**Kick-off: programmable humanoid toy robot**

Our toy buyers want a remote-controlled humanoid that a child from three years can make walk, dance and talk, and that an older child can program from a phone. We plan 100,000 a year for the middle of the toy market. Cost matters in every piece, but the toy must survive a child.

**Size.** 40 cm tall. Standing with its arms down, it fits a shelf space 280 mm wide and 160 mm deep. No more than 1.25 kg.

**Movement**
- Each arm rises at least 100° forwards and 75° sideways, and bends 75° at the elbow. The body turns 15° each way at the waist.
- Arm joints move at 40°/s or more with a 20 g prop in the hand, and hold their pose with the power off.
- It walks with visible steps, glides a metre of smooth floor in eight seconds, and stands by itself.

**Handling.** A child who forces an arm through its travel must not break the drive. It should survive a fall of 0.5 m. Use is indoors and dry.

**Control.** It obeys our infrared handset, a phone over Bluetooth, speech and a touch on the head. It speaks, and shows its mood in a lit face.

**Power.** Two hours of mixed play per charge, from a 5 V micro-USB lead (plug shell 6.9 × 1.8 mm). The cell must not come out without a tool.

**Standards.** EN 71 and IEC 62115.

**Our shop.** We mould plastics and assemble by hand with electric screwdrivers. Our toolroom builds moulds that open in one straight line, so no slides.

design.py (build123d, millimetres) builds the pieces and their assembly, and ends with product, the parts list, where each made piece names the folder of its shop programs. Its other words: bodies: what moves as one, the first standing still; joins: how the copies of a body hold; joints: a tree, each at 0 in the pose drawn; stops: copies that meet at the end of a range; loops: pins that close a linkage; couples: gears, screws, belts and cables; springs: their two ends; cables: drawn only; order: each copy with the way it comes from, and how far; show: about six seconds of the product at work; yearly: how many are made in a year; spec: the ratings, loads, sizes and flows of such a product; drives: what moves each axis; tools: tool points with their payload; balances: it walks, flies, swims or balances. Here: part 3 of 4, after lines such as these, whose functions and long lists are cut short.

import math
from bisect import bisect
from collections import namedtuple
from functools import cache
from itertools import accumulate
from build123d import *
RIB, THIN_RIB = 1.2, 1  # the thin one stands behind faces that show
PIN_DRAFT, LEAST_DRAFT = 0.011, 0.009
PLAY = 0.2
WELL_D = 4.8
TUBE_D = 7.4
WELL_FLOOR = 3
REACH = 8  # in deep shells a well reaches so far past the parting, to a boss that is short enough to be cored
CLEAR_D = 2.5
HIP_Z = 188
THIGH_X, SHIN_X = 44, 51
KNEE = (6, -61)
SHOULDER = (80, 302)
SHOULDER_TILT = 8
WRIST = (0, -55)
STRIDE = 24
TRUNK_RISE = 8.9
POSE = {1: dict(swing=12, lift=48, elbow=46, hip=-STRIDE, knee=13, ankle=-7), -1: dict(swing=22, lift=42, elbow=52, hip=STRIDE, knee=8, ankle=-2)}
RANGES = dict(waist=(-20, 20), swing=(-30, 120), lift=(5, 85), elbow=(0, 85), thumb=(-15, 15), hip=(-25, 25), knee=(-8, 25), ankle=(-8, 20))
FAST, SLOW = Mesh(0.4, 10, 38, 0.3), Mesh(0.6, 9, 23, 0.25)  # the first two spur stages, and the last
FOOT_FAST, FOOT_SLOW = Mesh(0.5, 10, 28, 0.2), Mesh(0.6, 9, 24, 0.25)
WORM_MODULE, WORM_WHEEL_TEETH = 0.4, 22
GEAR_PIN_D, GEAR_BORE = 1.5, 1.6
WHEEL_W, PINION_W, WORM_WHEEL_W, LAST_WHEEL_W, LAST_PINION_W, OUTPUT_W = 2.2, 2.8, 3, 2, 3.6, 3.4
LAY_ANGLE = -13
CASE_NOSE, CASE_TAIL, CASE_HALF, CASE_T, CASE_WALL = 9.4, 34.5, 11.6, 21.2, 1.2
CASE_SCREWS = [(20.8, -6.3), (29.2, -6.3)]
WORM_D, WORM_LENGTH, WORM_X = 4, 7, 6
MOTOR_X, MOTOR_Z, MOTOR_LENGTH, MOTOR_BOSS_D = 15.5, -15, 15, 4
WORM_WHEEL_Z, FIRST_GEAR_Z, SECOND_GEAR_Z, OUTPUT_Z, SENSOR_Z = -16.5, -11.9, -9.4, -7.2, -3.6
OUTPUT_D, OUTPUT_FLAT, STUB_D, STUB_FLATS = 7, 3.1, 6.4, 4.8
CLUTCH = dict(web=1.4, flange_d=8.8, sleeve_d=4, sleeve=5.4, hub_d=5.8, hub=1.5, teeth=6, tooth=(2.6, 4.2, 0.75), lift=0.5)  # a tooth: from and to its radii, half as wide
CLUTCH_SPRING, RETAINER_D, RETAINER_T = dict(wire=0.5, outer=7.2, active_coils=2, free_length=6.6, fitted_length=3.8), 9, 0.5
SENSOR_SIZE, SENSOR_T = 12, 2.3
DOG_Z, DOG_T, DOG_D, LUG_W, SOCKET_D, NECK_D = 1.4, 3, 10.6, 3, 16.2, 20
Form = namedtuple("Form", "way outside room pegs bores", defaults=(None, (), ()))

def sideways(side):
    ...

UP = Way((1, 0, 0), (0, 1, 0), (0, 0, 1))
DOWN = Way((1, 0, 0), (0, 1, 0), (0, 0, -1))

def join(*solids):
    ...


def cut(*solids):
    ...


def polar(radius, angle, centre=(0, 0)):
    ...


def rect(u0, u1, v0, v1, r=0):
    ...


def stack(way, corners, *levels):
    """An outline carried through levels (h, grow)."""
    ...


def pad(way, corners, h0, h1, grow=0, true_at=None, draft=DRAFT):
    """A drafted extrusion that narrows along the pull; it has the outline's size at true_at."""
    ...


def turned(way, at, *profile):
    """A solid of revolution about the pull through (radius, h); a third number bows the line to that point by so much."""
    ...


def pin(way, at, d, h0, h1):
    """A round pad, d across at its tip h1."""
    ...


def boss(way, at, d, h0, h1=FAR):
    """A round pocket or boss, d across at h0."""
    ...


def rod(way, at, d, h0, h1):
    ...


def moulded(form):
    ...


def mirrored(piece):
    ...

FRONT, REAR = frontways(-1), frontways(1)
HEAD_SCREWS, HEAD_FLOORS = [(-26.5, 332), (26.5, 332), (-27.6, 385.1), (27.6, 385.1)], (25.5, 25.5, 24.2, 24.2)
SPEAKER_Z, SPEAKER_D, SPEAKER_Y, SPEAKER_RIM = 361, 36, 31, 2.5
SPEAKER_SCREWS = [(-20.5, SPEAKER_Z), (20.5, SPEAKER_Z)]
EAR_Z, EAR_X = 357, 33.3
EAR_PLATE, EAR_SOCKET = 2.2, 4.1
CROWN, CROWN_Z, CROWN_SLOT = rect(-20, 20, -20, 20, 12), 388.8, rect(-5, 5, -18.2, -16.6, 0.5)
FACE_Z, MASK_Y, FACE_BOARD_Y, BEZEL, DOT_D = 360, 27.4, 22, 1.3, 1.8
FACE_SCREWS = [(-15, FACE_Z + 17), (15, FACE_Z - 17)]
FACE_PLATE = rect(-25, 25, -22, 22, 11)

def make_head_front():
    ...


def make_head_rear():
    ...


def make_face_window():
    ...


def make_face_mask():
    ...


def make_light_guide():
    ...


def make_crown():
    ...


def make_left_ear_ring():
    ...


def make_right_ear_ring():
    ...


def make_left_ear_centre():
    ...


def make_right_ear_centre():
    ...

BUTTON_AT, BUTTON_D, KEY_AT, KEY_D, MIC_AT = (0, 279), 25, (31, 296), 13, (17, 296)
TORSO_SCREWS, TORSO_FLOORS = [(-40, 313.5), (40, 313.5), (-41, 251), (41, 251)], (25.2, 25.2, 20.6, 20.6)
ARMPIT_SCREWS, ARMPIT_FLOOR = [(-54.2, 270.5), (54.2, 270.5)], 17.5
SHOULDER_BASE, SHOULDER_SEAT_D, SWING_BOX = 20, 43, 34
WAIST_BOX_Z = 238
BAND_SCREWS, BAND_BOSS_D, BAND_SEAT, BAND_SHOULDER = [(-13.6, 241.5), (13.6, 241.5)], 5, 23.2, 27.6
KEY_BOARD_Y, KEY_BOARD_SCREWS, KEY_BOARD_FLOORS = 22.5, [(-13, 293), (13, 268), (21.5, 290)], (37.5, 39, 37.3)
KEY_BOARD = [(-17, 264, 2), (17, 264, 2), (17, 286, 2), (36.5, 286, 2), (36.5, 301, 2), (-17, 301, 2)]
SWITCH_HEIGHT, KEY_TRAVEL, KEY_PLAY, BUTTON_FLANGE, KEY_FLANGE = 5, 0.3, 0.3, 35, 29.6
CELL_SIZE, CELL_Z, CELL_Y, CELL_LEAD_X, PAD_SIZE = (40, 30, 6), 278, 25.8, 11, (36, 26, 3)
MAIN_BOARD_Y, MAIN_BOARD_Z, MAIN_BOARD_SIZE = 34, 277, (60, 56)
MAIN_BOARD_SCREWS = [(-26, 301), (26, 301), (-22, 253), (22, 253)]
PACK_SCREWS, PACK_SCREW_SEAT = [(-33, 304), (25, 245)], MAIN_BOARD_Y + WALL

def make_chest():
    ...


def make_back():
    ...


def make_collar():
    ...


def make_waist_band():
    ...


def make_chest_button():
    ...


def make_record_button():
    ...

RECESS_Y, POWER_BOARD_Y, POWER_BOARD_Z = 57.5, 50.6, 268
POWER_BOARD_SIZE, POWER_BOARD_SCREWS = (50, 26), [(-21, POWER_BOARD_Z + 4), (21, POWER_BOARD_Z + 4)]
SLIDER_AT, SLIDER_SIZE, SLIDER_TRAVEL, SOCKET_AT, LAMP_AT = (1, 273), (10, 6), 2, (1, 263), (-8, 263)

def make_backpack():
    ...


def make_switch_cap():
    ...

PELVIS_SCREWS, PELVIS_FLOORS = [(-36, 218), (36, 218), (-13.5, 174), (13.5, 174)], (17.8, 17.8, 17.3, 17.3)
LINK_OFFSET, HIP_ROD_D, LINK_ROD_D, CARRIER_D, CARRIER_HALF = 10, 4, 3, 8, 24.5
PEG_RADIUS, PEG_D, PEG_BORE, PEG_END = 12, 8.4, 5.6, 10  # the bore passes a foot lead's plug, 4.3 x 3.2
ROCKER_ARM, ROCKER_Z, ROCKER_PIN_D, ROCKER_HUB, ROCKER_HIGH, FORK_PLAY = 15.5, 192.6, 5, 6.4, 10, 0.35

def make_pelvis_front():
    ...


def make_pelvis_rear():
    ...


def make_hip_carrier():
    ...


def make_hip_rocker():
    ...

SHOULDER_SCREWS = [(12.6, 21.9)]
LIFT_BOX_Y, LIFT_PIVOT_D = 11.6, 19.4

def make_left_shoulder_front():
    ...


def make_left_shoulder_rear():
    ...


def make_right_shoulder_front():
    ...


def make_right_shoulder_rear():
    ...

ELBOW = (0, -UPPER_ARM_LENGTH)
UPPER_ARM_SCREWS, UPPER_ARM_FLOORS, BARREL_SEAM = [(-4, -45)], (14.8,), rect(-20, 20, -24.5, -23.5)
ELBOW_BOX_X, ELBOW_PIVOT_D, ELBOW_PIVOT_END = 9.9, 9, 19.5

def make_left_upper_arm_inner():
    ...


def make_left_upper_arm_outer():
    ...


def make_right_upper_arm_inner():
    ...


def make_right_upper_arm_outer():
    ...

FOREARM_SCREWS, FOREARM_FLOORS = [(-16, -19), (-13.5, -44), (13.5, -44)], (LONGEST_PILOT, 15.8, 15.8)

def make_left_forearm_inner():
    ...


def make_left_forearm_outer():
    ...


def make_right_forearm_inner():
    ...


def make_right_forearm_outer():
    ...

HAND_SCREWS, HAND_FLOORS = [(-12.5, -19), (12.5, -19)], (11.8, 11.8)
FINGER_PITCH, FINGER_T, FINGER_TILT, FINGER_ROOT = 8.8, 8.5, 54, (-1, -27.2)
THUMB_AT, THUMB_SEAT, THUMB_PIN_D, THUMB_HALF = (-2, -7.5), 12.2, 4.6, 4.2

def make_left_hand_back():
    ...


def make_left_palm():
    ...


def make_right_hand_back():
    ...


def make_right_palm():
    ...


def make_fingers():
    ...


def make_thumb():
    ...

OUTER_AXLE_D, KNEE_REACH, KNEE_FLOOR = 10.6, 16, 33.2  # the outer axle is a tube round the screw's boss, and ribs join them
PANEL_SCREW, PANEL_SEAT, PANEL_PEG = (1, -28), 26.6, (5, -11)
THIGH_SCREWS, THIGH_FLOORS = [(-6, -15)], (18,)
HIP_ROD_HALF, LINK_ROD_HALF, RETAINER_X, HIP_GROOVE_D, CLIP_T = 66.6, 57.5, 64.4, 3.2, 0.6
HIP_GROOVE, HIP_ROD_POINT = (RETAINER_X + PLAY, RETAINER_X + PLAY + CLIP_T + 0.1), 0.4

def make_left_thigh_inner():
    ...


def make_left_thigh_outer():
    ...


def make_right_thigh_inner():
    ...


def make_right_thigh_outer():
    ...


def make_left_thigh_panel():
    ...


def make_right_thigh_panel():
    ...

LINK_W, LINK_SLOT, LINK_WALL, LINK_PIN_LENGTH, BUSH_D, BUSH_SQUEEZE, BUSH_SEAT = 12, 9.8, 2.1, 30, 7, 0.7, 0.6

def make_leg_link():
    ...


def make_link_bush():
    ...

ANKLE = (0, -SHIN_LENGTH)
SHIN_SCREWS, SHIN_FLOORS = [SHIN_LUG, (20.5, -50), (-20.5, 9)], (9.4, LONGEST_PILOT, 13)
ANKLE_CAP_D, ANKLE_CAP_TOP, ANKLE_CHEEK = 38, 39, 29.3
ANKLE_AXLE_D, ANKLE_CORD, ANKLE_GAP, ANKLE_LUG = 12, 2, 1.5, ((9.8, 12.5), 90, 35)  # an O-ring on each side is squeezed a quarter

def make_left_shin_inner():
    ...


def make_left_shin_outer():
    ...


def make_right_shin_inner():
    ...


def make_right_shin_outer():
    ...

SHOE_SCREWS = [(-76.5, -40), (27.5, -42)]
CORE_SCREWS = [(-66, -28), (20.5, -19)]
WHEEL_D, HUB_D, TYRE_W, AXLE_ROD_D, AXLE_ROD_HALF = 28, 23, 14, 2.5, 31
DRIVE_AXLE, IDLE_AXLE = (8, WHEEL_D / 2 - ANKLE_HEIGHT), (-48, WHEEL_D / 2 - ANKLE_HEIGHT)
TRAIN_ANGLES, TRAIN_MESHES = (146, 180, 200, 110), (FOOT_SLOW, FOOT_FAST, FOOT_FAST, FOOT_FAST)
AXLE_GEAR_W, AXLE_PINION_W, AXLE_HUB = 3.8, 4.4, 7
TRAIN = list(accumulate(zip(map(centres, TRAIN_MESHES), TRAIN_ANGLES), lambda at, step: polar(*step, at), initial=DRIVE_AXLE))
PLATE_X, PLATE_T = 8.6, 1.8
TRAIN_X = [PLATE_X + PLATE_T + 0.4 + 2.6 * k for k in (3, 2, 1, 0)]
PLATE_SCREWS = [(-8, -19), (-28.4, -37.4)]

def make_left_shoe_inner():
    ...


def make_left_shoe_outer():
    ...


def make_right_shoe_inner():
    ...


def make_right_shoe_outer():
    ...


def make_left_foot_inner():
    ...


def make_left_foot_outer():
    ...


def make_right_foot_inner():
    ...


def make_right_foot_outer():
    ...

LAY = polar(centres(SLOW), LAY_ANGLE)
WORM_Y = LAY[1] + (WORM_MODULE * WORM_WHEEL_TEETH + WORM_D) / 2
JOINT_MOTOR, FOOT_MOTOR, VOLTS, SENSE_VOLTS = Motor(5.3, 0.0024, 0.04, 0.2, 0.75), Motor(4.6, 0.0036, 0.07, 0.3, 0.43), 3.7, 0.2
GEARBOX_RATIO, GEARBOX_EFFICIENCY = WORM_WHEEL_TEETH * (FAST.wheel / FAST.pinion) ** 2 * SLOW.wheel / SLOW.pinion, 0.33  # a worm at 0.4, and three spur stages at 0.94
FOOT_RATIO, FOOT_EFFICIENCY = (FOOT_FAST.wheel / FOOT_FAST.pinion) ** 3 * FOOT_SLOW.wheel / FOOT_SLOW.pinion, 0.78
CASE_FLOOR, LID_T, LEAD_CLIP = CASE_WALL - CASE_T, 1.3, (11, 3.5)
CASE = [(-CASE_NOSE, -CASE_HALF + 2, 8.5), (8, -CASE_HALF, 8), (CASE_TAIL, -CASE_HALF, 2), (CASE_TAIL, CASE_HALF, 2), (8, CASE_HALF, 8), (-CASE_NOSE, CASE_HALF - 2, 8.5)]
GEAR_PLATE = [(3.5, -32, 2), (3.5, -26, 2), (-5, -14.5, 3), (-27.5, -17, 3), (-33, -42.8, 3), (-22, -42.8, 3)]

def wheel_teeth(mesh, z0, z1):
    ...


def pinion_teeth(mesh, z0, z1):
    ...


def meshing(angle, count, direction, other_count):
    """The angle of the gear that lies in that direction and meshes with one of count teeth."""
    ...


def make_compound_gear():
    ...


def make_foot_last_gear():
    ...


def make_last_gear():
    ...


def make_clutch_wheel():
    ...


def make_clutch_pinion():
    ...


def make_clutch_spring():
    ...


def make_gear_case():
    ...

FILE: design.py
@cache
def gear_lid_form():
    """Its lip enters the case all round the gears and takes the tooth forces; two ribs press the motor into its forks, and two posts keep the sensor's lead off the gears."""
    way, half, lip = DOWN, SENSOR_SIZE / 2 + 0.1, -CASE_WALL + 0.05
    lay_boss = -SECOND_GEAR_Z - LAST_WHEEL_W - LAST_PINION_W - 0.1
    with BuildPart() as lid:
        join(stack(way, CASE, (1, lip), (LID_T + 1.1, lip), (LID_T + 1.5, lip - 0.35)))
        cut(pad(way, CASE, 0.5, 4, lip - 1.1, draft=0), pad(way, rect(CASE_SCREWS[0][0] - 5, CASE_TAIL + 1, -CASE_HALF - 1, 3), 0.5, 4, draft=0))
        join(pad(way, CASE, 0, LID_T, draft=0), pin(way, LAY, 3.6, 1, lay_boss), boss(way, (0, 0), OUTPUT_D + 2.6, PLAY - DOG_Z, 0.5))
        tabs = [rect(-2.5, 2.5, s * half, s * (half + 1.4)) for s in (1, -1)] + [rect(-half - 1.4, -half, -2, 2)]
        join(*(stack(way, tab, (1, 0), (-SENSOR_Z - 0.5, 0), (-SENSOR_Z, -0.4)) for tab in tabs))
        join(*(pad(way, rect(x - 0.6, x + 0.6, WORM_Y - 3, WORM_Y + 3), 1, -MOTOR_Z - 4.97, draft=PIN_DRAFT) for x in (MOTOR_X + 7, MOTOR_X + 12.5)))
        join(*(pin(way, (LEAD_CLIP[0], LEAD_CLIP[1] + s * 1.2), 1.4, 1, -SENSOR_Z) for s in (1, -1)), *(pin(way, at, TUBE_D, 1, LID_T + 1.8) for at in CASE_SCREWS))
        cut(rod(way, (0, 0), OUTPUT_D + 0.15, -3, 2), turned(way, LAY, (GEAR_BORE / 2 - 0.025, 1.8), (GEAR_BORE / 2 - 0.025, lay_boss - 0.4), (GEAR_BORE / 2 + 0.45, lay_boss + 0.1)))
    with BuildPart() as room:
        join(*(turned(way, at, (WELL_D / 2, -1), (WELL_D / 2, 1.9), (CLEAR_D / 2, 1.9), (CLEAR_D / 2, 5)) for at in CASE_SCREWS))
    return Form(way, lid.part, room.part)


def make_gear_lid():
    return moulded(gear_lid_form())


@cache
def motor_pinion_form():
    with BuildPart() as gear:
        join(pinion_teeth(FOOT_FAST, 0, 5))
        cut(rod(UP, (0, 0), 1.93, -1, 6))
    return Form(UP, gear.part)


def make_motor_pinion():
    return moulded(motor_pinion_form())


@cache
def axle_gear_form():
    """The foot has no clutch: its spur train runs backward under a push, and the tyre skids before these teeth yield."""
    with BuildPart() as gear:
        join(wheel_teeth(FOOT_SLOW, 0, AXLE_GEAR_W), pin(UP, (0, 0), 6, 1, AXLE_HUB))
        cut(rod(UP, (0, 0), AXLE_ROD_D - 0.08, -1, 9))
    return Form(UP, gear.part)


def make_axle_gear():
    return moulded(axle_gear_form())

@cache
def gear_plate_form():
    way = sideways(1)
    with BuildPart() as plate:
        join(pad(way, GEAR_PLATE, 0, PLATE_T, draft=0), *(pin(way, at, 3.6, 1, x - PLATE_X - 0.1) for at, x in zip(TRAIN[1:4], TRAIN_X[1:])))
        cut(*(rod(way, at, GEAR_PIN_D + 0.05, 1, 12) for at in TRAIN[1:4]), rod(way, TRAIN[4], 6.1, -1, 3), *(rod(way, at, CLEAR_D, -1, 3) for at in PLATE_SCREWS))
    return Form(way, plate.part)


def make_left_gear_plate():
    return moulded(gear_plate_form())


def make_right_gear_plate():
    return mirrored(make_left_gear_plate())


@cache
def wheel_hub_form():
    r, half = HUB_D / 2, TYRE_W / 2
    with BuildPart() as hub:
        for way in (UP, DOWN):
            join(turned(way, (0, 0), (r, 0), (r - 0.08, half - 0.4), (r - 0.4, half), (r - 1.6, half), (r - 1.8, 0.9), (3, 0.9), (2.85, half + 1)))
        cut(rod(UP, (0, 0), AXLE_ROD_D - 0.08, -10, 10))
    return Form(UP, hub.part)


def make_wheel_hub():
    return moulded(wheel_hub_form())


@cache
def tyre_form():
    r, half = WHEEL_D / 2, TYRE_W / 2
    with BuildPart() as tyre:
        join(turned(UP, (0, 0), (r - 1, -half), (r - 0.15, 1 - half, 0.25), (r, 0), (r - 0.15, half - 1), (r - 1, half, 0.25)))
        cut(rod(UP, (0, 0), HUB_D - 0.7, -10, 10))
    return Form(UP, tyre.part)


def make_tyre():
    return moulded(tyre_form())


# ---------------------------------------------------------------- circuit boards, bare; the parts stand on +z
BOARD_T, BOARD_HOLE_D = 1.6, 2.4


def board(corners, holes):
    with BuildPart() as plate:
        join(pad(UP, corners, 0, BOARD_T, draft=0))
        cut(*(rod(UP, at, BOARD_HOLE_D, -1, 3) for at in holes))
    return plate.part


def centred(size, r):
    return rect(-size[0] / 2, size[0] / 2, -size[1] / 2, size[1] / 2, r)


BOARDS = dict(
    face=(FACE_PLATE, [(x, z - FACE_Z) for x, z in FACE_SCREWS]),
    key=([(x, z - BUTTON_AT[1], r) for x, z, r in KEY_BOARD], [(x, z - BUTTON_AT[1]) for x, z in KEY_BOARD_SCREWS]),
    main=(centred(MAIN_BOARD_SIZE, 7), [(x, z - MAIN_BOARD_Z) for x, z in MAIN_BOARD_SCREWS]),
    power=(centred(POWER_BOARD_SIZE, 2), [(x, z - POWER_BOARD_Z) for x, z in POWER_BOARD_SCREWS]),
)
# The middles of the keyed plugs on each board, and how high the upright ones stand with their leads in
PLUG_HEIGHT, POWER_PLUG_HEIGHT = 5.7, 8
PLUGS = dict(
    main={**{f"{name} {axis}": (side * -26, y) for side, name in ((1, "left"), (-1, "right")) for axis, y in (("swing", 13), ("lift", 3.5), ("elbow", -6), ("foot", -14))},
          "waist": (3, -24), "power": (-8, -24), "speaker": (13, -24), "face": (16.7, 19.5), "keys": (-17, 17.5)},
    face={"main": (0, -18.5), "left ear": (21, -2), "right ear": (-21, -2), "foil": (12, 17)},
    key={"main": (-4.6, -11)},
    power={"cell": (-CELL_LEAD_X, 5), "main": (12, 5)},
)


def make_face_board():
    return board(*BOARDS["face"])


def make_key_board():
    return board(*BOARDS["key"])


def make_main_board():
    return board(*BOARDS["main"])


def make_power_board():
    return board(*BOARDS["power"])


# ---------------------------------------------------------------- bought parts
def bought(*solids, less=()):
    with BuildPart() as part:
        join(*solids)
        if less:
            cut(*less)
    return part.part


def motor_can(across, flats, length):
    return rod(UP, (0, 0), across, -length, 0) & pad(UP, centred((across + 1, flats), 0), -length - 1, 1, draft=0)


def make_joint_motor():
    return bought(motor_can(12, 10, MOTOR_LENGTH), rod(UP, (0, 0), MOTOR_BOSS_D, -MOTOR_LENGTH - 0.8, 0.8), *(pad(UP, rect(x - 0.6, x + 0.6, -0.15, 0.15), -16.6, -14, draft=0) for x in (-3.8, 3.8)), less=[rod(UP, (0, 0), 1.04, -15.2, 2), rod(UP, (0, 0), 7.4, -12.1, -1.9)])


def make_joint_rotor():
    return bought(rod(UP, (0, 0), 1, -15, MOTOR_X - WORM_X - 0.7), rod(UP, (0, 0), 7, -12, -2))


def make_worm():
    """One start, right hand; at z = 0 the thread's crest is on +x."""
    lead, root, crest = math.pi * WORM_MODULE, WORM_D / 2 - 1.25 * WORM_MODULE, WORM_D / 2 + WORM_MODULE
    width = lambda r: lead / 4 - (r - WORM_D / 2) * math.tan(math.radians(20))
    flank = lambda s: Edge.make_spline([polar(r, s * 360 * width(r) / lead) for r in (root + (crest - root) * k / 4 for k in range(5))])
    tip, heel = (360 * width(r) / lead for r in (crest, root))
    section = Face(Wire([flank(1), flank(-1), Edge.make_three_point_arc(polar(crest, -tip), (crest, 0), polar(crest, tip)), Edge.make_three_point_arc(polar(root, heel), (-root, 0), polar(root, -heel))]))
    return bought(Solid.extrude_linear_with_rotation(section, (0, 0, 0), (0, 0, WORM_LENGTH), 360 * WORM_LENGTH / lead), less=[rod(UP, (0, 0), 0.99, -1, WORM_LENGTH + 1)])


def make_angle_sensor():
    return bought(pad(UP, centred((SENSOR_SIZE, SENSOR_SIZE), 3), 0, SENSOR_T, draft=0), less=[rod(UP, (0, 0), 9.1, -1, 3)])


def make_sensor_rotor():
    return bought(rod(UP, (0, 0), 9, 0.1, SENSOR_T - 0.1), less=[rod(UP, (0, 0), OUTPUT_D + 0.05, -1, 3) - pad(UP, rect(OUTPUT_FLAT + 0.02, 5, -4, 4), -2, 4, draft=0)])


def make_foot_motor():
    tabs = (pad(UP, rect(x - 0.8, x + 0.8, 7, 8.3), -23, -22.7, draft=0) for x in (-3, 3))
    return bought(motor_can(20, 15, 25), rod(UP, (0, 0), 6, -1, 1.6), rod(UP, (0, 0), 10, -27, -24), *tabs, less=[rod(UP, (0, 0), 2.04, -26, 2), rod(UP, (0, 0), 12.6, -18.1, -2.9)])


def make_foot_rotor():
    return bought(rod(UP, (0, 0), 2, -25.5, 9.5), rod(UP, (0, 0), 12, -18, -3))


def make_pin(d, length):
    edge = d / 10
    return bought(turned(UP, (0, 0), (d / 2 - edge, 0), (d / 2, edge), (d / 2, length - edge), (d / 2 - edge, length)))


def make_screw(length):
    return bought(turned(UP, (0, 0), (0.2, -length), (1.1, 1.76 - length), (1.1, 0), (2.1, 0), (2.1, 1.06), (1.4, 1.83)), less=[pad(UP, centred(size, 0), 0.9, 2, draft=0) for size in ((2.2, 0.5), (0.5, 2.2))])


def make_ring(outer, inner, thick):
    return bought(rod(UP, (0, 0), outer, 0, thick), less=[rod(UP, (0, 0), inner, -1, thick + 1)])


def make_retaining_washer():
    """DIN 6799 3.2; its mouth opens toward +x."""
    return bought(rod(UP, (0, 0), 7, 0, CLIP_T), less=[rod(UP, (0, 0), HIP_GROOVE_D, -1, 2), pad(UP, [(0, -1.35), (1.2, -1.35), (4, -2.2), (4, 2.2), (1.2, 1.35), (0, 1.35)], -1, 2, draft=0)])


def make_o_ring(bore, cord):
    return bought(Solid.make_torus((bore + cord) / 2, cord / 2))


def make_speaker():
    r = SPEAKER_D / 2
    return bought(turned(UP, (0, 0), (1, -1.2), (4, -2), (r - 2, -0.6), (r - 2, 0), (r, 0), (r, -SPEAKER_RIM), (r - 2.5, -SPEAKER_RIM), (8.5, -4.4), (8.5, -7)))


def make_cell():
    return bought(pad(UP, centred(CELL_SIZE, 1.5), 0, CELL_SIZE[2], draft=0))


def make_led():
    return bought(turned(UP, (0, 0), (1.9, 0), (1.9, 1), (1.5, 1), (1.5, 3.66), (0.15, 5.16, 0.4)), pad(UP, centred((3, 0.5), 0), -4, 0.5, draft=0))


def make_tact_switch():
    return bought(pad(UP, centred((6, 6), 0), 0, 3.5, draft=0), less=[rod(UP, (0, 0), 3.6, 1.6, 4)])


def make_tact_plunger():
    return bought(rod(UP, (0, 0), 3.5, 1.6 + KEY_TRAVEL, SWITCH_HEIGHT))


def make_slide_switch():
    return bought(pad(UP, centred((8.6, 4.4), 0), 0, 4, draft=0), less=[pad(UP, rect(-0.75 - SLIDER_TRAVEL / 2, 0.75 + SLIDER_TRAVEL / 2, -0.8, 0.8), 1.5, 5, draft=0)])


def make_slide_knob():
    return bought(pad(UP, centred((1.5, 1.5), 0), 1.55, 6.6, draft=0))


def make_touch_foil():
    return bought(pad(UP, centred((18, 18), 2), 0, 0.1, draft=0))


# ---------------------------------------------------------------- where everything stands
SIDES = {1: "Left", -1: "Right"}
PLACES, BODIES = {}, {"pelvis": []}
JOINTS, JOINS, COUPLES, LOOPS, SPRINGS, DRIVES, STOPS, ORDER, CABLES = [], [], [], [], [], [], [], [], []
X, Y, Z = Vector(1, 0, 0), Vector(0, 1, 0), Vector(0, 0, 1)


def point(frame, v=(0, 0, 0)):
    return [round(c, 4) for c in (frame * Pos(*v)).position]


def direction(frame, v):
    return [round(c, 6) for c in (frame * Pos(*v)).position - frame.position]


def seat(origin, z, x=None):
    return Plane(origin=tuple(origin), z_dir=tuple(z), x_dir=x and tuple(x)).location


def put(piece, on, place):
    PLACES.setdefault(piece, []).append(place)
    BODIES.setdefault(on, []).append(f"{piece}-{len(PLACES[piece])}")
    return BODIES[on][-1]


def step(copies, frame=None, way=None, travel=70):
    copies = [copies] if isinstance(copies, str) else list(copies)
    return {"put": copies, "from": direction(frame, way), "travel": travel} if frame else {"put": copies}


def group(name, *steps):
    ORDER.append({"group": name, "steps": list(steps)})
    return "@" + name


def hinge(name, on, moves, frame, axis, limits=None, now=0, **more):
    JOINTS.append({"name": name, "type": "hinge", "on": on, "moves": moves, "at": point(frame), "axis": direction(frame, axis), **({"range": [a - now for a in limits]} if limits else {}), **more})


def screws(on, frame, way, spots, h=WELL_FLOOR, length=9.5, head=1, side=1):
    """Puts screws whose heads bear at h and face along the pull (head = 1) or against it, and gives their step."""
    flip = lambda v: Vector(side * v.X, v.Y, v.Z)
    out = flip(Vector(way.h) * head)
    return step([put(f"Screw {length}".replace(".", "_"), on, frame * seat(flip(way(*at, h)), out)) for at in spots], frame, out, 45)


def mesh(follows, drive, ratio, *between):
    COUPLES.append({"follows": follows, "drive": drive, "ratio": ratio, "between": list(between)})


def rating(motor, ratio, efficiency):
    """Torque and speed after the gearing at the motor's rated current, and the torque at its bridge's limit."""
    torque = lambda amps: round(motor.constant * (amps - motor.idle) * ratio * efficiency, 3)
    return {"rated": torque(motor.amps), "peak": torque(SENSE_VOLTS / motor.shunt), "speed": round(math.degrees((VOLTS - motor.ohms * motor.amps) / motor.constant / ratio))}


def gearbox(joint, on, frame, driven, lugs, sense):
    """One joint gearbox at frame; its output turns with the body driven, whose drive dog lies along lugs. sense: turns of the output about the box's z for one of the joint."""
    FRAMES[joint + " box"], local = frame, direction(frame.inverse(), lugs)
    output_angle, clutch = math.degrees(math.atan2(local[1], local[0])), joint + " first gear"
    second_angle = meshing(output_angle, SLOW.wheel, LAY_ANGLE, SLOW.pinion)
    first_angle = meshing(second_angle, FAST.wheel, LAY_ANGLE + 180, FAST.pinion)
    wheel_angle = meshing(first_angle, FAST.wheel, LAY_ANGLE, FAST.pinion)
    gap_x = LAY[0] - math.radians((wheel_angle - 90) % (360 / WORM_WHEEL_TEETH) - 180 / WORM_WHEEL_TEETH) * WORM_MODULE * WORM_WHEEL_TEETH / 2
    motor_at = frame * seat((MOTOR_X, WORM_Y, MOTOR_Z), -X, -Y)
    worm_z = MOTOR_X - WORM_X - WORM_LENGTH
    worm_angle = -360 * (MOTOR_X - worm_z - gap_x) / (math.pi * WORM_MODULE)
    second_at, first_at, wheel_at = frame * Pos(*LAY, SECOND_GEAR_Z), frame * Pos(0, 0, FIRST_GEAR_Z), frame * Pos(*LAY, WORM_WHEEL_Z)
    case, lid, motor = put("Gear case", on, frame), put("Gear lid", on, frame), put("Joint motor", on, motor_at)
    pins = [put("Gear pin 16", on, frame * Pos(0, 0, CASE_FLOOR)), put("Gear pin 18", on, frame * Pos(*LAY, CASE_FLOOR))]
    sensor = put("Angle sensor", on, frame * Pos(0, 0, SENSOR_Z))
    rotor, worm = put("Joint rotor", joint + " rotor", motor_at), put("Worm", joint + " rotor", motor_at * Pos(0, 0, worm_z) * Rot(0, 0, worm_angle))
    wheel = put("Worm wheel", joint + " worm wheel", wheel_at * Rot(0, 0, wheel_angle))
    spring_z = -CLUTCH_SPRING["fitted_length"]
    pinion, first, spring, retainer = (put(piece, clutch, first_at * Pos(0, 0, z) * Rot(0, 0, first_angle))
                                       for piece, z in (("Clutch pinion", CLUTCH["web"]), ("Clutch wheel", 0), ("Clutch spring", spring_z), ("Clutch retainer", spring_z - RETAINER_T)))
    second = put("Last gear", joint + " second gear", second_at * Rot(0, 0, second_angle))
    output, wiper, dog = (put(piece, driven, frame * Pos(0, 0, z) * Rot(0, 0, output_angle)) for piece, z in (("Output gear", OUTPUT_Z), ("Sensor rotor", SENSOR_Z), ("Drive dog", DOG_Z)))
    for name, at in (("second gear", second_at), ("first gear", first_at), ("worm wheel", wheel_at), ("rotor", motor_at)):
        hinge(f"{joint} {name}", on, f"{joint} {name}", at, Z)
    mesh(joint + " second gear", joint, -sense * SLOW.wheel / SLOW.pinion, second, output)
    mesh(clutch, joint + " second gear", -FAST.wheel / FAST.pinion, pinion, second)
    mesh(joint + " worm wheel", clutch, -FAST.wheel / FAST.pinion, wheel, first)
    mesh(joint + " rotor", joint + " worm wheel", -WORM_WHEEL_TEETH, worm, wheel)
    SPRINGS.append({"copy": spring, "from": [clutch, point(first_at, (0, 0, spring_z))], "to": [clutch, point(first_at)]})
    JOINS.extend([[worm, rotor, "press"], [retainer, pinion, "press"], [dog, output, "press"]])
    DRIVES.append({"joint": joint, "by": [motor, rotor], **rating(JOINT_MOTOR, GEARBOX_RATIO, GEARBOX_EFFICIENCY)})
    down, up = (lambda copies: step(copies, frame, Z, 30)), (lambda copies: step(copies, frame, -Z, 15))
    drive = group(joint + " motor", step([motor, rotor]), step(worm, frame, -X, 15))
    pack = group(joint + " clutch", step(pinion), up(first), up(spring), up(retainer))
    box = group(joint + " gearbox", step(case), down(pins), down(wheel), down(drive), down(pack), down(second), down(output), down([sensor, wiper]), down(lid),
                screws(on, frame, UP, CASE_SCREWS, -1.9), down(dog))
    return box, dog


TRUNK = Pos(0, 0, TRUNK_RISE)
# Each thigh's peg lies in a fork of the rocker, so that one leg goes forward as the other goes back. Their sine law is taken as one ratio
ROCKER_RATIO = math.degrees(math.asin(PEG_RADIUS * math.sin(math.radians(STRIDE)) / ROCKER_ARM)) / STRIDE


def leg(side):
    name, pose, out = SIDES[side], POSE[side], X * side
    low = name.lower()
    thigh, shin, foot, link = (f"{low} {part}" for part in ("thigh", "shin", "foot", "link"))
    at_hip = TRUNK * Pos(side * THIGH_X, 0, HIP_Z) * Rot(-pose["hip"], 0, 0)
    at_knee = at_hip * Pos(side * (SHIN_X - THIGH_X), *KNEE) * Rot(pose["knee"], 0, 0)
    at_ankle = at_knee * Pos(0, *ANKLE) * Rot(pose["ankle"], 0, 0)
    FRAMES.update({thigh: at_hip, shin: at_knee, foot: at_ankle})
    across = lambda frame, at, x: frame * seat((side * x, *at), out, Y)
    inner, outer = sideways(-1), sideways(1)

    # the foot: a 130 motor turns the rear wheel through four spur stages
    core = [put(f"{name} foot {half}", foot, at_ankle) for half in ("outer", "inner")]
    shoe = [put(f"{name} shoe {half}", foot, at_ankle) for half in ("outer", "inner")]
    plate = put(f"{name} gear plate", foot, at_ankle * Pos(side * PLATE_X, 0, 0))
    pins = [put("Gear pin 16", foot, across(at_ankle, at, PLATE_X + 1.1)) for at in TRAIN[1:4]]
    wheels = {}
    for part, at in ((f"{low} wheel", DRIVE_AXLE), (f"{low} idler", IDLE_AXLE)):
        wheels[part] = [put(piece, part, across(at_ankle, at, x)) for piece, x in (("Wheel axle", -AXLE_ROD_HALF), ("Wheel hub", 0), ("Tyre", 0))]
        # Hub and gear sit on straight knurls, which are drawn plain, and the tyre is stretched on
        JOINS.extend([[*wheels[part][:2], "press"], [*wheels[part][1:], "press"]])
        hinge(part, foot, part, across(at_ankle, at, 0), Z * side)
    gears, angle, last = [put("Axle gear", f"{low} wheel", across(at_ankle, DRIVE_AXLE, TRAIN_X[0]))], 0, f"{low} wheel"
    for k, (stage, piece) in enumerate((("third gear", "Foot last gear"), ("second gear", "Compound gear"), ("first gear", "Compound gear"), ("rotor", "Motor pinion"))):
        part, pair = f"{foot} {stage}", TRAIN_MESHES[k]
        angle = meshing(angle, pair.wheel, side * TRAIN_ANGLES[k], pair.pinion)
        at = across(at_ankle, TRAIN[k + 1], TRAIN_X[min(k + 1, 3)])
        gears.append(put(piece, part, at * Rot(0, 0, angle)))
        hinge(part, foot, part, at, Z * side)
        mesh(part, last, -pair.wheel / pair.pinion, gears[-1], gears[-2])
        last = part
    motor, rotor = (put(piece, on, across(at_ankle, TRAIN[4], PLATE_X) * Rot(0, 0, 90 - 90 * side)) for piece, on in (("Foot motor", foot), ("Foot rotor", last)))
    driven, idler = wheels.values()
    JOINS.extend([[gears[0], driven[0], "press"], [gears[-1], rotor, "press"]])
    DRIVES.append({"joint": f"{low} wheel", "by": [motor, rotor], **rating(FOOT_MOTOR, FOOT_RATIO, FOOT_EFFICIENCY)})
    inward, outward = (lambda copies, frame=at_ankle: step(copies, frame, -out)), (lambda copies, frame=at_ankle: step(copies, frame, out))
    wheel_sets = [group(part, step(copies[1]), outward(copies[2]), outward(copies[0])) for part, copies in wheels.items()]
    drive = group(foot + " motor", step([motor, rotor]), outward(gears[-1]))
    foot_group = group(foot, step(core[0]), inward(pins), *map(inward, gears[:4]), inward(plate), screws(foot, at_ankle, outer, PLATE_SCREWS, PLATE_X, head=-1, side=side), inward(drive), *map(inward, wheel_sets), inward(core[1]),
                       screws(foot, at_ankle, inner, CORE_SCREWS, side=side), outward(shoe[0]), inward(shoe[1]), screws(foot, at_ankle, inner, SHOE_SCREWS, side=side))

    # the shin closes round the ankle and the link's slot, the thigh round the knee
    shins = [put(f"{name} shin {half}", shin, at_knee) for half in ("outer", "inner")]
    ankle_rings = [put("Ankle friction ring", shin, across(at_knee, ANKLE, s * (ANKLE_CHEEK - 0.3 + ANKLE_GAP / 2))) for s in (1, -1)]
    link_pin = put("Link pin", shin, across(at_knee, (LINK_OFFSET, 0), -LINK_PIN_LENGTH / 2))
    bush = put("Link bush", shin, across(at_knee, (LINK_OFFSET, 0), PLAY - LINK_W / 2))
    top, bottom = TRUNK * Pos(side * SHIN_X, LINK_OFFSET, HIP_Z), at_knee * Pos(0, LINK_OFFSET, 0)
    run = bottom.position - top.position
    at_link = top * Rot(math.degrees(math.atan2(run.Y, -run.Z)), 0, 0)
    bar_copy = put("Leg link", link, at_link * Pos(-LINK_W / 2, 0, 0))
    thighs = [put(f"{name} thigh {half}", thigh, at_hip) for half in ("outer", "inner")]
    panel = put(f"{name} thigh panel", thigh, at_hip)
    retainer = put("Hip retainer", "pelvis", across(TRUNK, (0, HIP_Z), HIP_GROOVE[0] + 0.05))
    JOINS.extend([[retainer, "Hip rod-1", "snap"], [bush, link_pin, "press"]])
    # The hip is free, and the foot's wheel moves it. A leg's joint goes through its whole range only by hand, with the robot held up.
    hinge(f"{low} hip", "pelvis", thigh, at_hip, -X, RANGES["hip"], pose["hip"], holds_by="load", lifted=True, after={"left knee": 0, "right knee": 0})
    hinge(f"{low} knee", thigh, shin, at_knee, X, RANGES["knee"], pose["knee"], holds_by=[bush, bar_copy], lifted=True)
    hinge(f"{low} ankle", shin, foot, at_ankle, X, RANGES["ankle"], pose["ankle"], holds_by=[ankle_rings[0], core[0]], lifted=True)
    hinge(link, "pelvis", link, at_link, X)
    for joint, between in (("hip", [thighs[1], "Link rod-1"]), ("knee", [shins[0], thighs[0]]), ("ankle", [core[0], shins[0]])):
        STOPS.extend({"joint": f"{low} {joint}", "at": limit - pose[joint], "between": between} for limit in RANGES[joint])
    LOOPS.append({"between": [link, shin], "type": "slot", "at": point(bottom), "axis": [1, 0, 0], "along": direction(at_link, Z)})
    mesh(*(("rocker", "left hip", ROCKER_RATIO, "Hip rocker-1", thighs[1]) if side > 0 else ("right hip", "rocker", -1 / ROCKER_RATIO, thighs[1], "Hip rocker-1")))
    lower = group(f"{low} lower leg", step(shins[0]), inward([link_pin, ankle_rings[0]]), inward(foot_group), inward(bush), inward(bar_copy), inward(ankle_rings[1]), inward(shins[1]),
                  screws(shin, at_knee, inner, SHIN_SCREWS, side=side))
    # The thigh is built up on the rods, open side outward: peg and fork, the link's eye and the foot's lead are all in view and in reach until its outer half closes it.
    return [outward(thighs[1]), outward(lower), outward(thighs[0]), screws(thigh, at_hip, inner, [KNEE], WELL_FLOOR - KNEE_REACH, side=side), screws(thigh, at_hip, outer, THIGH_SCREWS, side=side),
            step(retainer, TRUNK, -Y, 30), outward(panel), screws(thigh, at_hip, outer, [PANEL_SCREW], PANEL_SEAT, 6.5, side=side)]


def arm(side):
    name, pose, out = SIDES[side], POSE[side], X * side
    low = name.lower()
    shoulder, upper, fore, thumb = (f"{low} {part}" for part in ("shoulder", "upper arm", "forearm", "thumb"))
    at_chest = TRUNK * Pos(side * SHOULDER[0], 0, SHOULDER[1]) * Rot(0, -side * SHOULDER_TILT, 0)
    at_shoulder = at_chest * Rot(-pose["swing"], 0, 0)
    at_upper = at_shoulder * Rot(0, -side * pose["lift"], 0)
    at_elbow = at_upper * Pos(0, *ELBOW) * Rot(-pose["elbow"], 0, 0)
    at_wrist = at_elbow * Pos(0, *WRIST)
    at_thumb = at_wrist * seat((-side * (THUMB_SEAT + PLAY), *THUMB_AT), -out, Z)
    FRAMES.update({f"{low} chest": at_chest, shoulder: at_shoulder, upper: at_upper, fore: at_elbow, f"{low} hand": at_wrist})
    inner = sideways(-1)
    hinge(f"{low} swing", "torso", shoulder, at_shoulder, -X, RANGES["swing"], pose["swing"])
    hinge(f"{low} lift", shoulder, upper, at_upper, Y * -side, RANGES["lift"], pose["lift"])
    hinge(f"{low} elbow", upper, fore, at_elbow, -X, RANGES["elbow"], pose["elbow"])
    swing_box, _ = gearbox(f"{low} swing", "torso", at_chest * seat(out * -SWING_BOX, out, -Z), shoulder, direction(at_shoulder, Z), -side)
    lift_box, lift_dog = gearbox(f"{low} lift", upper, at_upper * seat(Y * LIFT_BOX_Y, Y, -Z), shoulder, direction(at_shoulder, X), side)
    elbow_box, elbow_dog = gearbox(f"{low} elbow", fore, at_elbow * seat(out * ELBOW_BOX_X, out, -Z), upper, direction(at_upper, Y), side)
    balls = [put(f"{name} shoulder {half}", shoulder, at_shoulder) for half in ("rear", "front")]
    uppers = [put(f"{name} upper arm {half}", upper, at_upper) for half in ("outer", "inner")]
    fores = [put(f"{name} forearm {half}", fore, at_elbow) for half in ("outer", "inner")]
    back, palm = put(f"{name} hand back", fore, at_wrist), put(f"{name} palm", fore, at_wrist)
    fingers = put("Fingers", fore, at_wrist * Rot(0, 0, 90 - 90 * side) * Pos(FINGER_ROOT[0], 0, FINGER_ROOT[1]) * Rot(0, 90 + FINGER_TILT, 0))
    digit, ring, washer = put("Thumb", thumb, at_thumb), put("Thumb friction ring", thumb, at_thumb * Pos(0, 0, -4.4)), put("Washer", thumb, at_thumb * Pos(0, 0, -5.5))
    hinge(thumb, fore, thumb, at_thumb, Z, RANGES["thumb"], holds_by=[ring, palm])
    JOINS.extend([[lift_dog, balls[0], "press"], [elbow_dog, uppers[0], "press"]])
    inward, outward = (lambda copies, frame: step(copies, frame, -out)), (lambda copies, frame: step(copies, frame, out))
    hand = group(f"{low} hand", step(palm), inward(digit, at_wrist), outward(ring, at_wrist), outward(washer, at_wrist), screws(thumb, at_thumb, UP, [(0, 0)], -5.5, head=-1), outward(fingers, at_wrist), outward(back, at_wrist),
                 screws(fore, at_wrist, inner, HAND_SCREWS, side=side))
    return group(f"{low} arm", step(uppers[0]), inward(lift_box, at_upper), inward(elbow_box, at_upper), inward(uppers[1], at_upper), screws(upper, at_upper, inner, UPPER_ARM_SCREWS, side=side),
                 outward(fores[0], at_upper), inward(hand, at_upper), inward(fores[1], at_upper), screws(fore, at_elbow, inner, FOREARM_SCREWS, side=side),
                 step(balls[0], at_shoulder, Y), step(swing_box, at_shoulder, -Y), step(balls[1], at_shoulder, -Y), screws(shoulder, at_shoulder, REAR, SHOULDER_SCREWS, side=side))


def facing(y, z, x=0):
    """A part that stands on a board's plane and faces front (y < 0) or back."""
    return TRUNK * seat((x, y, z), Y * math.copysign(1, y), X * -math.copysign(1, y))


def head():
    front, rear, window, mask = (put(piece, "torso", TRUNK) for piece in ("Head front", "Head rear", "Face window", "Face mask"))
    guide, face = put("Light guide", "torso", facing(RIB - MASK_Y, FACE_Z)), put("Face board", "torso", facing(BOARD_T - FACE_BOARD_Y, FACE_Z))
    speaker = put("Speaker", "torso", facing(SPEAKER_Y, SPEAKER_Z))
    washers = [put("Washer", "torso", facing(SPEAKER_Y - SPEAKER_RIM - 0.5, z, x)) for x, z in SPEAKER_SCREWS]
    crown, foil = put("Crown", "torso", TRUNK * Pos(0, 0, CROWN_Z)), put("Touch foil", "torso", TRUNK * Pos(0, 0, CROWN_Z + 10.1))
    JOINS.extend([[window, mask, "glue"], [mask, front, "glue"], [guide, mask, "glue"], [foil, crown, "glue"]])
    ears = []
    for side, name in SIDES.items():
        at = TRUNK * Pos(side * EAR_X, 0, EAR_Z)
        ring, centre = put(f"{name} ear ring", "torso", at), put(f"{name} ear centre", "torso", at * Pos(side * EAR_PLATE, 0, 0))
        lamp = put("Ear lamp", "torso", at * seat(X * side * (-EAR_SOCKET - 1.1), X * side, Y))
        JOINS.extend([[centre, ring, "glue"], [lamp, ring, "glue"]])
        ears.append(group(f"{name.lower()} ear", step(ring), step(centre, TRUNK, X * side, 20), step(lamp, TRUNK, X * -side, 20)))
    cap = group("crown", step(crown), step(foil, TRUNK, -Z, 20))
    skull = group("head rear", step(rear), step(speaker, TRUNK, -Y), step(washers, TRUNK, -Y), screws("torso", TRUNK, REAR, SPEAKER_SCREWS, SPEAKER_Y - SPEAKER_RIM - 0.5, 5, -1))
    behind = lambda copies: step(copies, TRUNK, Y)
    display = group("face", step(mask), step(window, TRUNK, -Y, 20), behind(guide), behind(face), screws("torso", TRUNK, FRONT, FACE_SCREWS, FACE_BOARD_Y - BOARD_T, 6.5, -1))
    return group("head", step(front), behind(display), *map(behind, ears), behind(cap), behind(skull), screws("torso", TRUNK, REAR, HEAD_SCREWS, WELL_FLOOR - REACH))


def whole_robot():
    behind, before = (lambda copies: step(copies, TRUNK, Y, 110)), (lambda copies: step(copies, TRUNK, -Y, 110))
    hips = TRUNK * Pos(0, 0, HIP_Z)
    pelvis = [put(f"Pelvis {half}", "pelvis", TRUNK) for half in ("rear", "front")]
    carrier = put("Hip carrier", "pelvis", hips)
    rods = [put("Hip rod", "pelvis", hips * seat((0, 0, 0), X)), put("Link rod", "pelvis", hips * seat((-LINK_ROD_HALF, LINK_OFFSET, 0), X))]
    at_rocker = TRUNK * Pos(0, 0, ROCKER_Z) * Rot(0, 0, -STRIDE * ROCKER_RATIO)
    rocker = put("Hip rocker", "rocker", at_rocker)
    hinge("rocker", "pelvis", "rocker", at_rocker, Z)
    hinge("waist", "pelvis", "torso", TRUNK * Pos(0, 0, WAIST_BOX_Z - 9), Z, RANGES["waist"])
    # The link rod, too, is knurled in the middle and drawn plain
    JOINS.extend([rod_copy, carrier, "press"] for rod_copy in rods)
    legs = [leg(side) for side in SIDES]
    arms = [arm(side) for side in SIDES]
    waist_box, _ = gearbox("waist", "torso", TRUNK * seat(Z * WAIST_BOX_Z, -Z, X), "pelvis", X, 1)
    chest, back, pack, collar = (put(piece, "torso", TRUNK) for piece in ("Chest", "Back", "Backpack", "Collar"))
    bands = []
    for way, turn in ((FRONT, 180), (REAR, 0)):
        inside = -Vector(way.h)
        washers = [put("Washer", "torso", TRUNK * seat(way(*at, BAND_SEAT), inside)) for at in BAND_SCREWS]
        bands.append([step(put("Waist band", "torso", TRUNK * Rot(0, 0, turn)), TRUNK, inside), step(washers, TRUNK, inside), screws("torso", TRUNK, way, BAND_SCREWS, BAND_SEAT - 0.5, 6.5, -1)])

    keys = put("Key board", "torso", facing(BOARD_T - KEY_BOARD_Y, BUTTON_AT[1]))
    buttons, switches = [], []
    for piece, (x, z), flange in (("Chest button", BUTTON_AT, BUTTON_FLANGE), ("Record button", KEY_AT, KEY_FLANGE)):
        name, at = piece.lower(), facing(-KEY_BOARD_Y, z, x)
        buttons.append(put(piece, name, facing(-flange, z, x)))
        switches.append([put("Tact switch", "torso", at), put("Tact plunger", name, at)])
        JOINS.append([switches[-1][0], keys, "solder"])
        JOINTS.append({"name": name, "type": "slide", "on": "torso", "moves": name, "at": point(at, (0, 0, 12)), "axis": [0, 1, 0], "range": [-KEY_PLAY, KEY_TRAVEL]})
        STOPS.extend([{"joint": name, "at": -KEY_PLAY, "between": [buttons[-1], chest]}, {"joint": name, "at": KEY_TRAVEL, "between": switches[-1][::-1]}])
    key_group = group("key board", step(keys), *map(before, switches))

    main, power = put("Main board", "torso", facing(MAIN_BOARD_Y, MAIN_BOARD_Z)), put("Power board", "torso", facing(POWER_BOARD_Y - BOARD_T, POWER_BOARD_Z))
    cell, foam = put("Cell", "torso", facing(CELL_Y, CELL_Z)), put("Cell pad", "torso", facing(MAIN_BOARD_Y - PAD_SIZE[2], CELL_Z))
    switch = put("Slide switch", "torso", facing(POWER_BOARD_Y, SLIDER_AT[1], SLIDER_AT[0] - SLIDER_TRAVEL / 2))
    knob, cap = put("Slide knob", "power switch", facing(POWER_BOARD_Y, *SLIDER_AT[::-1])), put("Switch cap", "power switch", facing(POWER_BOARD_Y + 4.2, *SLIDER_AT[::-1]))
    JOINS.extend([[switch, power, "solder"], [cap, knob, "press"], [foam, main, "glue"], [pack, back, "snap"], [collar, chest, "glue"]])
    JOINTS.append({"name": "power switch", "type": "slide", "on": "torso", "moves": "power switch", "at": point(facing(RECESS_Y, *SLIDER_AT[::-1])), "axis": [-1, 0, 0], "range": [0, SLIDER_TRAVEL]})
    STOPS.extend({"joint": "power switch", "at": end, "between": [knob, switch]} for end in (0, SLIDER_TRAVEL))
    power_group = group("power board", step(power), behind([switch, knob]), behind(cap))
    pack_group = group("backpack", step(pack), before(power_group), screws("torso", TRUNK, REAR, POWER_BOARD_SCREWS, POWER_BOARD_Y - BOARD_T, 6.5, -1))
    back_group, main_group = group("back", step(back), *bands[1]), group("main board", step(main), before(foam))
    chest_group = group("chest", step(chest), behind(collar), behind(buttons), behind(key_group), screws("torso", TRUNK, FRONT, KEY_BOARD_SCREWS, KEY_BOARD_Y - BOARD_T, 6.5, -1), *bands[0])
    hip_group = group("hips", step(carrier), step(rods, TRUNK, X, 130), step(rocker, TRUNK, Z, 20), *legs[0], *legs[1])
    head_group = head()
    # The foot leads are laid in the open pelvis and through its post's notch before the waist gearbox closes that. All plugs are drawn out through the back's window as the back goes on,
    # and go into the main board from the outside; the backpack, with the power board's two leads plugged in, covers them last.
    ORDER.extend([step(pelvis[0]), before(hip_group), before(waist_box), before(pelvis[1]), screws("pelvis", TRUNK, REAR, PELVIS_SCREWS),
                  before(chest_group), *map(behind, arms), behind(head_group), behind(back_group), screws("torso", TRUNK, REAR, TORSO_SCREWS, WELL_FLOOR - REACH), screws("torso", TRUNK, REAR, ARMPIT_SCREWS),
                  behind(cell), behind(main_group), screws("torso", TRUNK, REAR, MAIN_BOARD_SCREWS, MAIN_BOARD_Y + BOARD_T, 6.5), behind(pack_group),
                  screws("torso", TRUNK, REAR, PACK_SCREWS, PACK_SCREW_SEAT, 6.5)])


FRAMES = {}
whole_robot()

# ---------------------------------------------------------------- wiring
# The points that the leads pass, for the left side, each run in the frame of the link that it lies in
RUNS = {
    "over the board": [(23, 44.8, 304.5), (19.5, 39.5, 310.6), (20.5, 30, 308.8), (23, 22, 306.6), (22.8, 18, 299.5)],
    "channel": [(18, 17.5, 289)],
    "to the swing box": [(18, 17, 272), (26.5, 16, 262.5), (37.5, 10.8, 258.7), (46.5, 2.4, 255)],
    "to the shoulder": [(16, 4, 282), (19, -12, 275), (30, -16, 274.5), (46, -15, 277), (54, -7, 281), (53.5, 4, 281.5)],
    "shoulder neck": [(-27.5, 15.5, -8.5), (-27.5, 15, -2), (-27.2, 10.5, 0.5), (-26, 3.5, -2.5), (-18, -1.5, -4), (-15.5, -10, -7)],
    "upper arm": [(-14.5, -11.7, 0), (-9.5, -10.8, -6), (-5.5, -11.3, -9.5), (2, -12.6, -17), (1, -12.6, -29)],
    "to the lift box": [(0, -11.5, -35), (1, -5.5, -38.7), (0, 4, -43)],
    "to the elbow": [(-1, -12, -38), (-6, -11, -48), (-12, -5, -56.5), (-13, -2, -64.5)],
    "forearm": [(-12, -2.5, -11), (-12.5, -1.5, -18), (-12.2, 0.3, -31), (-11.5, -1.5, -42), (2, 0, -44)],
    "box notch": [(39, 0.1, -2.3), (33.5, 0, -2.6)],
    "to the motor": [(31.1, 1, -5.5), (31.8, 3.5, -12)],
    "to the sensor": [(27, -0.7, -2.5), (19.5, -0.2, -2.4), (14.5, LEAD_CLIP[1] - 0.6, -2.3), (*LEAD_CLIP, -2.3)],
    "to the waist box": [(20, 15.5, 268.5), (29.5, 16, 255.5), (38, 9.5, 247), (42, 3.3, 244.4)],
    "to the waist": [(4, 17, 272), (-3, 14, 257), (-3.5, 18, 242.5), (-1, 16, 237)],
    "pelvis": [(-0.5, 11.5, 234.4), (-0.5, 5, 232), (1, 1.5, 225), (-2, 0, 212)],
    "thigh": [(-41, 0, 16), (-34.5, 0, 12), (-25, 0, 12), (-14, 0, 12), (-7, -4, 10), (-5, -11, 2), (-4, -15, -15), (2, -8, -38)],
    "shin": [(0, -7, 9), (0, -7, -2), (0, -5, -22), (0, -1, -50)],
    "foot": [(0, 0, 14), (-1, -2, 3), (-3.5, -16, -10.5), (-12, -21, -13)],
    "neck": [(17.5, 14, 293), (8, 7, 294), (3, 3, 303), (2, 2, 321)],
    "to the face": [(2, 0, 331), (0, -6, 340)],
    "to the speaker": [(2, 6, 332), (0, 16, 344), (0, 23, 349)],
    "to the ear": [(19.5, -8, 358), (20, -2, 357.2)],
    "to the foil": [(11, -8, 380), (5, -1, 390)],
    "to the keys": [(15, 12, 290), (2, -2, 276), (-3.5, -9, 268.5)],
    "cell lead": [(11.5, 33, 298.5), (12, 33.1, 304.5), (12.5, 37.5, 309.5), (8.5, 44.5, 308), (-3, 45.5, 305.5), (-8, 45.5, 298), (-2, 45.5, 292), (8, 46, 289)],
    "power lead": [(-14, 46, 260), (-20, 46, 253), (-15, 48, 246.5), (-4, 52, 248), (4.5, 51, 251.5)],
}
CORE_D, LANE, PAIR, RIBBON = 0.6, 0.35, ("red", "black"), ("white", "grey")


def run(name, on="torso", frame=TRUNK, side=1, lane=(0, 0, 0)):
    return [(on, point(frame, (side * (x + lane[0]), y + lane[1], z + lane[2]))) for x, y, z in RUNS[name]]


def end(on, frame, at, way):
    return [(on, point(frame, at), direction(frame, way))]


def plug(board_name, name, way=1):
    """Where a lead leaves an upright plug (way = 1) or comes into it: on the main board's face, or on the back of the others."""
    at, back = PLUGS[board_name][name], board_name != "main"
    height = POWER_PLUG_HEIGHT if name == "power" else PLUG_HEIGHT
    return end("torso", PLACES[f"{board_name.title()} board"][0], (*at, -height if back else BOARD_T + height), Z * (-way if back else way))


def lead(d, colours, *parts):
    """Cores of these colours side by side, through the points of the runs and ends given."""
    spots = [spot for part in parts for spot in part]
    between = lambda a, b, c: (b - a).normalized() + (c - b).normalized()
    headings = [(Vector(spot[2]) if len(spot) > 2 else between(*(Vector(s[1]) for s in spots[k - 1:k + 2]))).normalized() for k, spot in enumerate(spots)]
    sides = list(accumulate(headings, lambda side, way: (side - way * side.dot(way)).normalized(), initial=X + Z / 9))[1:]
    for k, colour in enumerate(colours):
        aside = d * (k - (len(colours) - 1) / 2)
        through = [[spot[0], [round(c, 2) for c in Vector(spot[1]) + side * aside], [round(c, 3) for c in way]] for spot, side, way in zip(spots, sides, headings)]
        CABLES.append({"d": d, "finish": f"{colour} plastic", "through": through})


def off_the_board(name, side, lane=(0, 0, 0), bend=5.2):
    start = plug("main", name)
    (x, y, z), first = Vector(start[0][1]), run("over the board", side=side, lane=lane)
    rise = end("torso", Pos(x, y, z), (0, bend, bend), Z)
    return [*start, *rise, *(first if first[0][1][2] > z + 11 else first[1:])]


def joint_leads(joint, on, side, way, shift=0):
    """A pair to the motor and a lead of three to the sensor, side by side; way(lane) gives their run from the trunk to the gearbox."""
    box = FRAMES[joint + " box"]
    for k, cores, last, terminal in ((1, (CORE_D, PAIR), "to the motor", ((MOTOR_X + 16.3, WORM_Y, MOTOR_Z), -Z)), (-1, (1, ["yellow"]), "to the sensor", ((SENSOR_SIZE / 2, 2.8, SENSOR_Z + 1.2), -X))):
        lane = ((k + shift) * LANE, k * LANE, (k - shift) * LANE)
        lead(*cores, off_the_board(joint, side, lane), *way(lane), run("box notch", on, box, lane=(0, k * 2 * LANE, 0)), run(last, on, box), end(on, box, *terminal))


def wiring():
    for side, name in SIDES.items():
        low = name.lower()
        trunk = lambda lane, *names: [run(n, side=side, lane=lane) for n in ("channel", *names)]
        limb = lambda lane, n, link: run(n, f"{low} {link}", FRAMES[f"{low} {link}"], side, lane)
        to_arm = lambda lane: [*trunk(lane, "to the shoulder"), limb(lane, "shoulder neck", "shoulder"), limb(lane, "upper arm", "upper arm")]
        joint_leads(f"{low} swing", "torso", side, lambda lane: trunk(lane, "to the swing box"))
        joint_leads(f"{low} lift", f"{low} upper arm", side, lambda lane: [*to_arm(lane), limb(lane, "to the lift box", "upper arm")], 1)
        joint_leads(f"{low} elbow", f"{low} forearm", side, lambda lane: [*to_arm(lane), limb(lane, "to the elbow", "upper arm"), limb(lane, "forearm", "forearm")], -1)
        lane = (2 * LANE, 0, 0)
        lead(0.7, PAIR, off_the_board(f"{low} foot", side), *trunk(lane), run("to the waist", lane=(side * 2 * LANE, 0, 0)), run("pelvis", "pelvis", side=side, lane=lane), *(limb((0, 0, 0), link, link) for link in ("thigh", "shin", "foot")),
             end(f"{low} foot", FRAMES[f"{low} foot"], (side * (PLATE_X - 22.8), TRAIN[-1][0], TRAIN[-1][1] + 8.2), -Z))
        lead(CORE_D, PAIR, plug("face", f"{low} ear"), run("to the ear", side=side), end("torso", PLACES["Ear lamp"][side < 0], (0, 0, -4), Z))
    joint_leads("waist", "torso", 1, lambda lane: [run(n, lane=lane) for n in ("channel", "to the waist box")])
    lead(1.1, RIBBON, off_the_board("face", -1, bend=7), run("neck", side=-1), run("to the face", side=-1), plug("face", "main", -1))
    lead(CORE_D, PAIR, off_the_board("speaker", -1), run("neck", side=-1, lane=(0, 2, 0)), run("to the speaker", side=-1), end("torso", PLACES["Speaker"][0], (0, -12, -3.5), Z))
    lead(CORE_D, ["green"], plug("face", "foil"), run("to the foil"), end("torso", PLACES["Touch foil"][0], (2, 0, 0), Z))
    lead(1, RIBBON, off_the_board("keys", 1, bend=6.5), run("to the keys"), plug("key", "main", -1))
    lying = lambda name, way: end("torso", PLACES["Power board"][0], (PLUGS["power"][name][0], PLUGS["power"][name][1] + way * 7, -2.4), -Y)
    # Both leads to the power board have a loop, so that they can be plugged in with the backpack held beside its place.
    lead(1, (*PAIR, "white", *PAIR[::-1]), end("torso", PLACES["Cell"][0], (-CELL_LEAD_X, CELL_SIZE[1] / 2, CELL_SIZE[2] - 0.8), 2 * Y + Z), run("cell lead"), lying("cell", 1))
    lead(1, ("red", *PAIR, "black"), lying("main", -1), run("power lead"), plug("main", "power", -1))


wiring()


def copies(piece, shape):
    return [place * shape for place in PLACES[piece]]


if __name__ == "__main__":
    assembly = Compound(children=[
        *copies("Head front", make_head_front()),  # Head front
        *copies("Head rear", make_head_rear()),  # Head rear
        *copies("Chest", make_chest()),  # Chest
        *copies("Back", make_back()),  # Back
        *copies("Backpack", make_backpack()),  # Backpack
        *copies("Pelvis front", make_pelvis_front()),  # Pelvis front
        *copies("Pelvis rear", make_pelvis_rear()),  # Pelvis rear
        *copies("Face window", make_face_window()),  # Face window
        *copies("Face mask", make_face_mask()),  # Face mask
        *copies("Light guide", make_light_guide()),  # Light guide
        *copies("Crown", make_crown()),  # Crown
        *copies("Collar", make_collar()),  # Collar
        *copies("Waist band", make_waist_band()),  # Waist band
        *copies("Chest button", make_chest_button()),  # Chest button
        *copies("Record button", make_record_button()),  # Record button
        *copies("Switch cap", make_switch_cap()),  # Switch cap
        *copies("Left ear ring", make_left_ear_ring()),  # Left ear ring
        *copies("Left ear centre", make_left_ear_centre()),  # Left ear centre
        *copies("Left shoulder front", make_left_shoulder_front()),  # Left shoulder front
        *copies("Left shoulder rear", make_left_shoulder_rear()),  # Left shoulder rear
        *copies("Left forearm inner", make_left_forearm_inner()),  # Left forearm inner
        *copies("Left forearm outer", make_left_forearm_outer()),  # Left forearm outer
        *copies("Left thigh inner", make_left_thigh_inner()),  # Left thigh inner
        *copies("Left thigh outer", make_left_thigh_outer()),  # Left thigh outer
        *copies("Left shin inner", make_left_shin_inner()),  # Left shin inner
        *copies("Left shin outer", make_left_shin_outer()),  # Left shin outer
        *copies("Left shoe inner", make_left_shoe_inner()),  # Left shoe inner
        *copies("Left shoe outer", make_left_shoe_outer()),  # Left shoe outer
        *copies("Left upper arm inner", make_left_upper_arm_inner()),  # Left upper arm inner
        *copies("Left upper arm outer", make_left_upper_arm_outer()),  # Left upper arm outer
        *copies("Left foot inner", make_left_foot_inner()),  # Left foot inner
        *copies("Left foot outer", make_left_foot_outer()),  # Left foot outer
        *copies("Left hand back", make_left_hand_back()),  # Left hand back
        *copies("Left palm", make_left_palm()),  # Left palm
        *copies("Left thigh panel", make_left_thigh_panel()),  # Left thigh panel
        *copies("Left gear plate", make_left_gear_plate()),  # Left gear plate
        *copies("Right ear ring", make_right_ear_ring()),  # Right ear ring
        *copies("Right ear centre", make_right_ear_centre()),  # Right ear centre
        *copies("Right shoulder front", make_right_shoulder_front()),  # Right shoulder front
        *copies("Right shoulder rear", make_right_shoulder_rear()),  # Right shoulder rear
        *copies("Right forearm inner", make_right_forearm_inner()),  # Right forearm inner
        *copies("Right forearm outer", make_right_forearm_outer()),  # Right forearm outer
        *copies("Right thigh inner", make_right_thigh_inner()),  # Right thigh inner
        *copies("Right thigh outer", make_right_thigh_outer()),  # Right thigh outer
        *copies("Right shin inner", make_right_shin_inner()),  # Right shin inner
        *copies("Right shin outer", make_right_shin_outer()),  # Right shin outer
        *copies("Right shoe inner", make_right_shoe_inner()),  # Right shoe inner
        *copies("Right shoe outer", make_right_shoe_outer()),  # Right shoe outer
        *copies("Right upper arm inner", make_right_upper_arm_inner()),  # Right upper arm inner
        *copies("Right upper arm outer", make_right_upper_arm_outer()),  # Right upper arm outer
        *copies("Right foot inner", make_right_foot_inner()),  # Right foot inner
        *copies("Right foot outer", make_right_foot_outer()),  # Right foot outer
        *copies("Right hand back", make_right_hand_back()),  # Right hand back
        *copies("Right palm", make_right_palm()),  # Right palm
        *copies("Right thigh panel", make_right_thigh_panel()),  # Right thigh panel
        *copies("Right gear plate", make_right_gear_plate()),  # Right gear plate
        *copies("Fingers", make_fingers()),  # Fingers
        *copies("Thumb", make_thumb()),  # Thumb
        *copies("Hip carrier", make_hip_carrier()),  # Hip carrier
        *copies("Gear case", make_gear_case()),  # Gear case
        *copies("Gear lid", make_gear_lid()),  # Gear lid
        *copies("Leg link", make_leg_link()),  # Leg link
        *copies("Wheel hub", make_wheel_hub()),  # Wheel hub
        *copies("Hip rocker", make_hip_rocker()),  # Hip rocker
        *copies("Link bush", make_link_bush()),  # Link bush
        *copies("Compound gear", make_compound_gear()),  # Compound gear
        *copies("Axle gear", make_axle_gear()),  # Axle gear
        *copies("Last gear", make_last_gear()),  # Last gear
        *copies("Foot last gear", make_foot_last_gear()),  # Foot last gear
        *copies("Clutch wheel", make_clutch_wheel()),  # Clutch wheel
        *copies("Clutch pinion", make_clutch_pinion()),  # Clutch pinion
        *copies("Clutch spring", make_clutch_spring()),  # Clutch spring
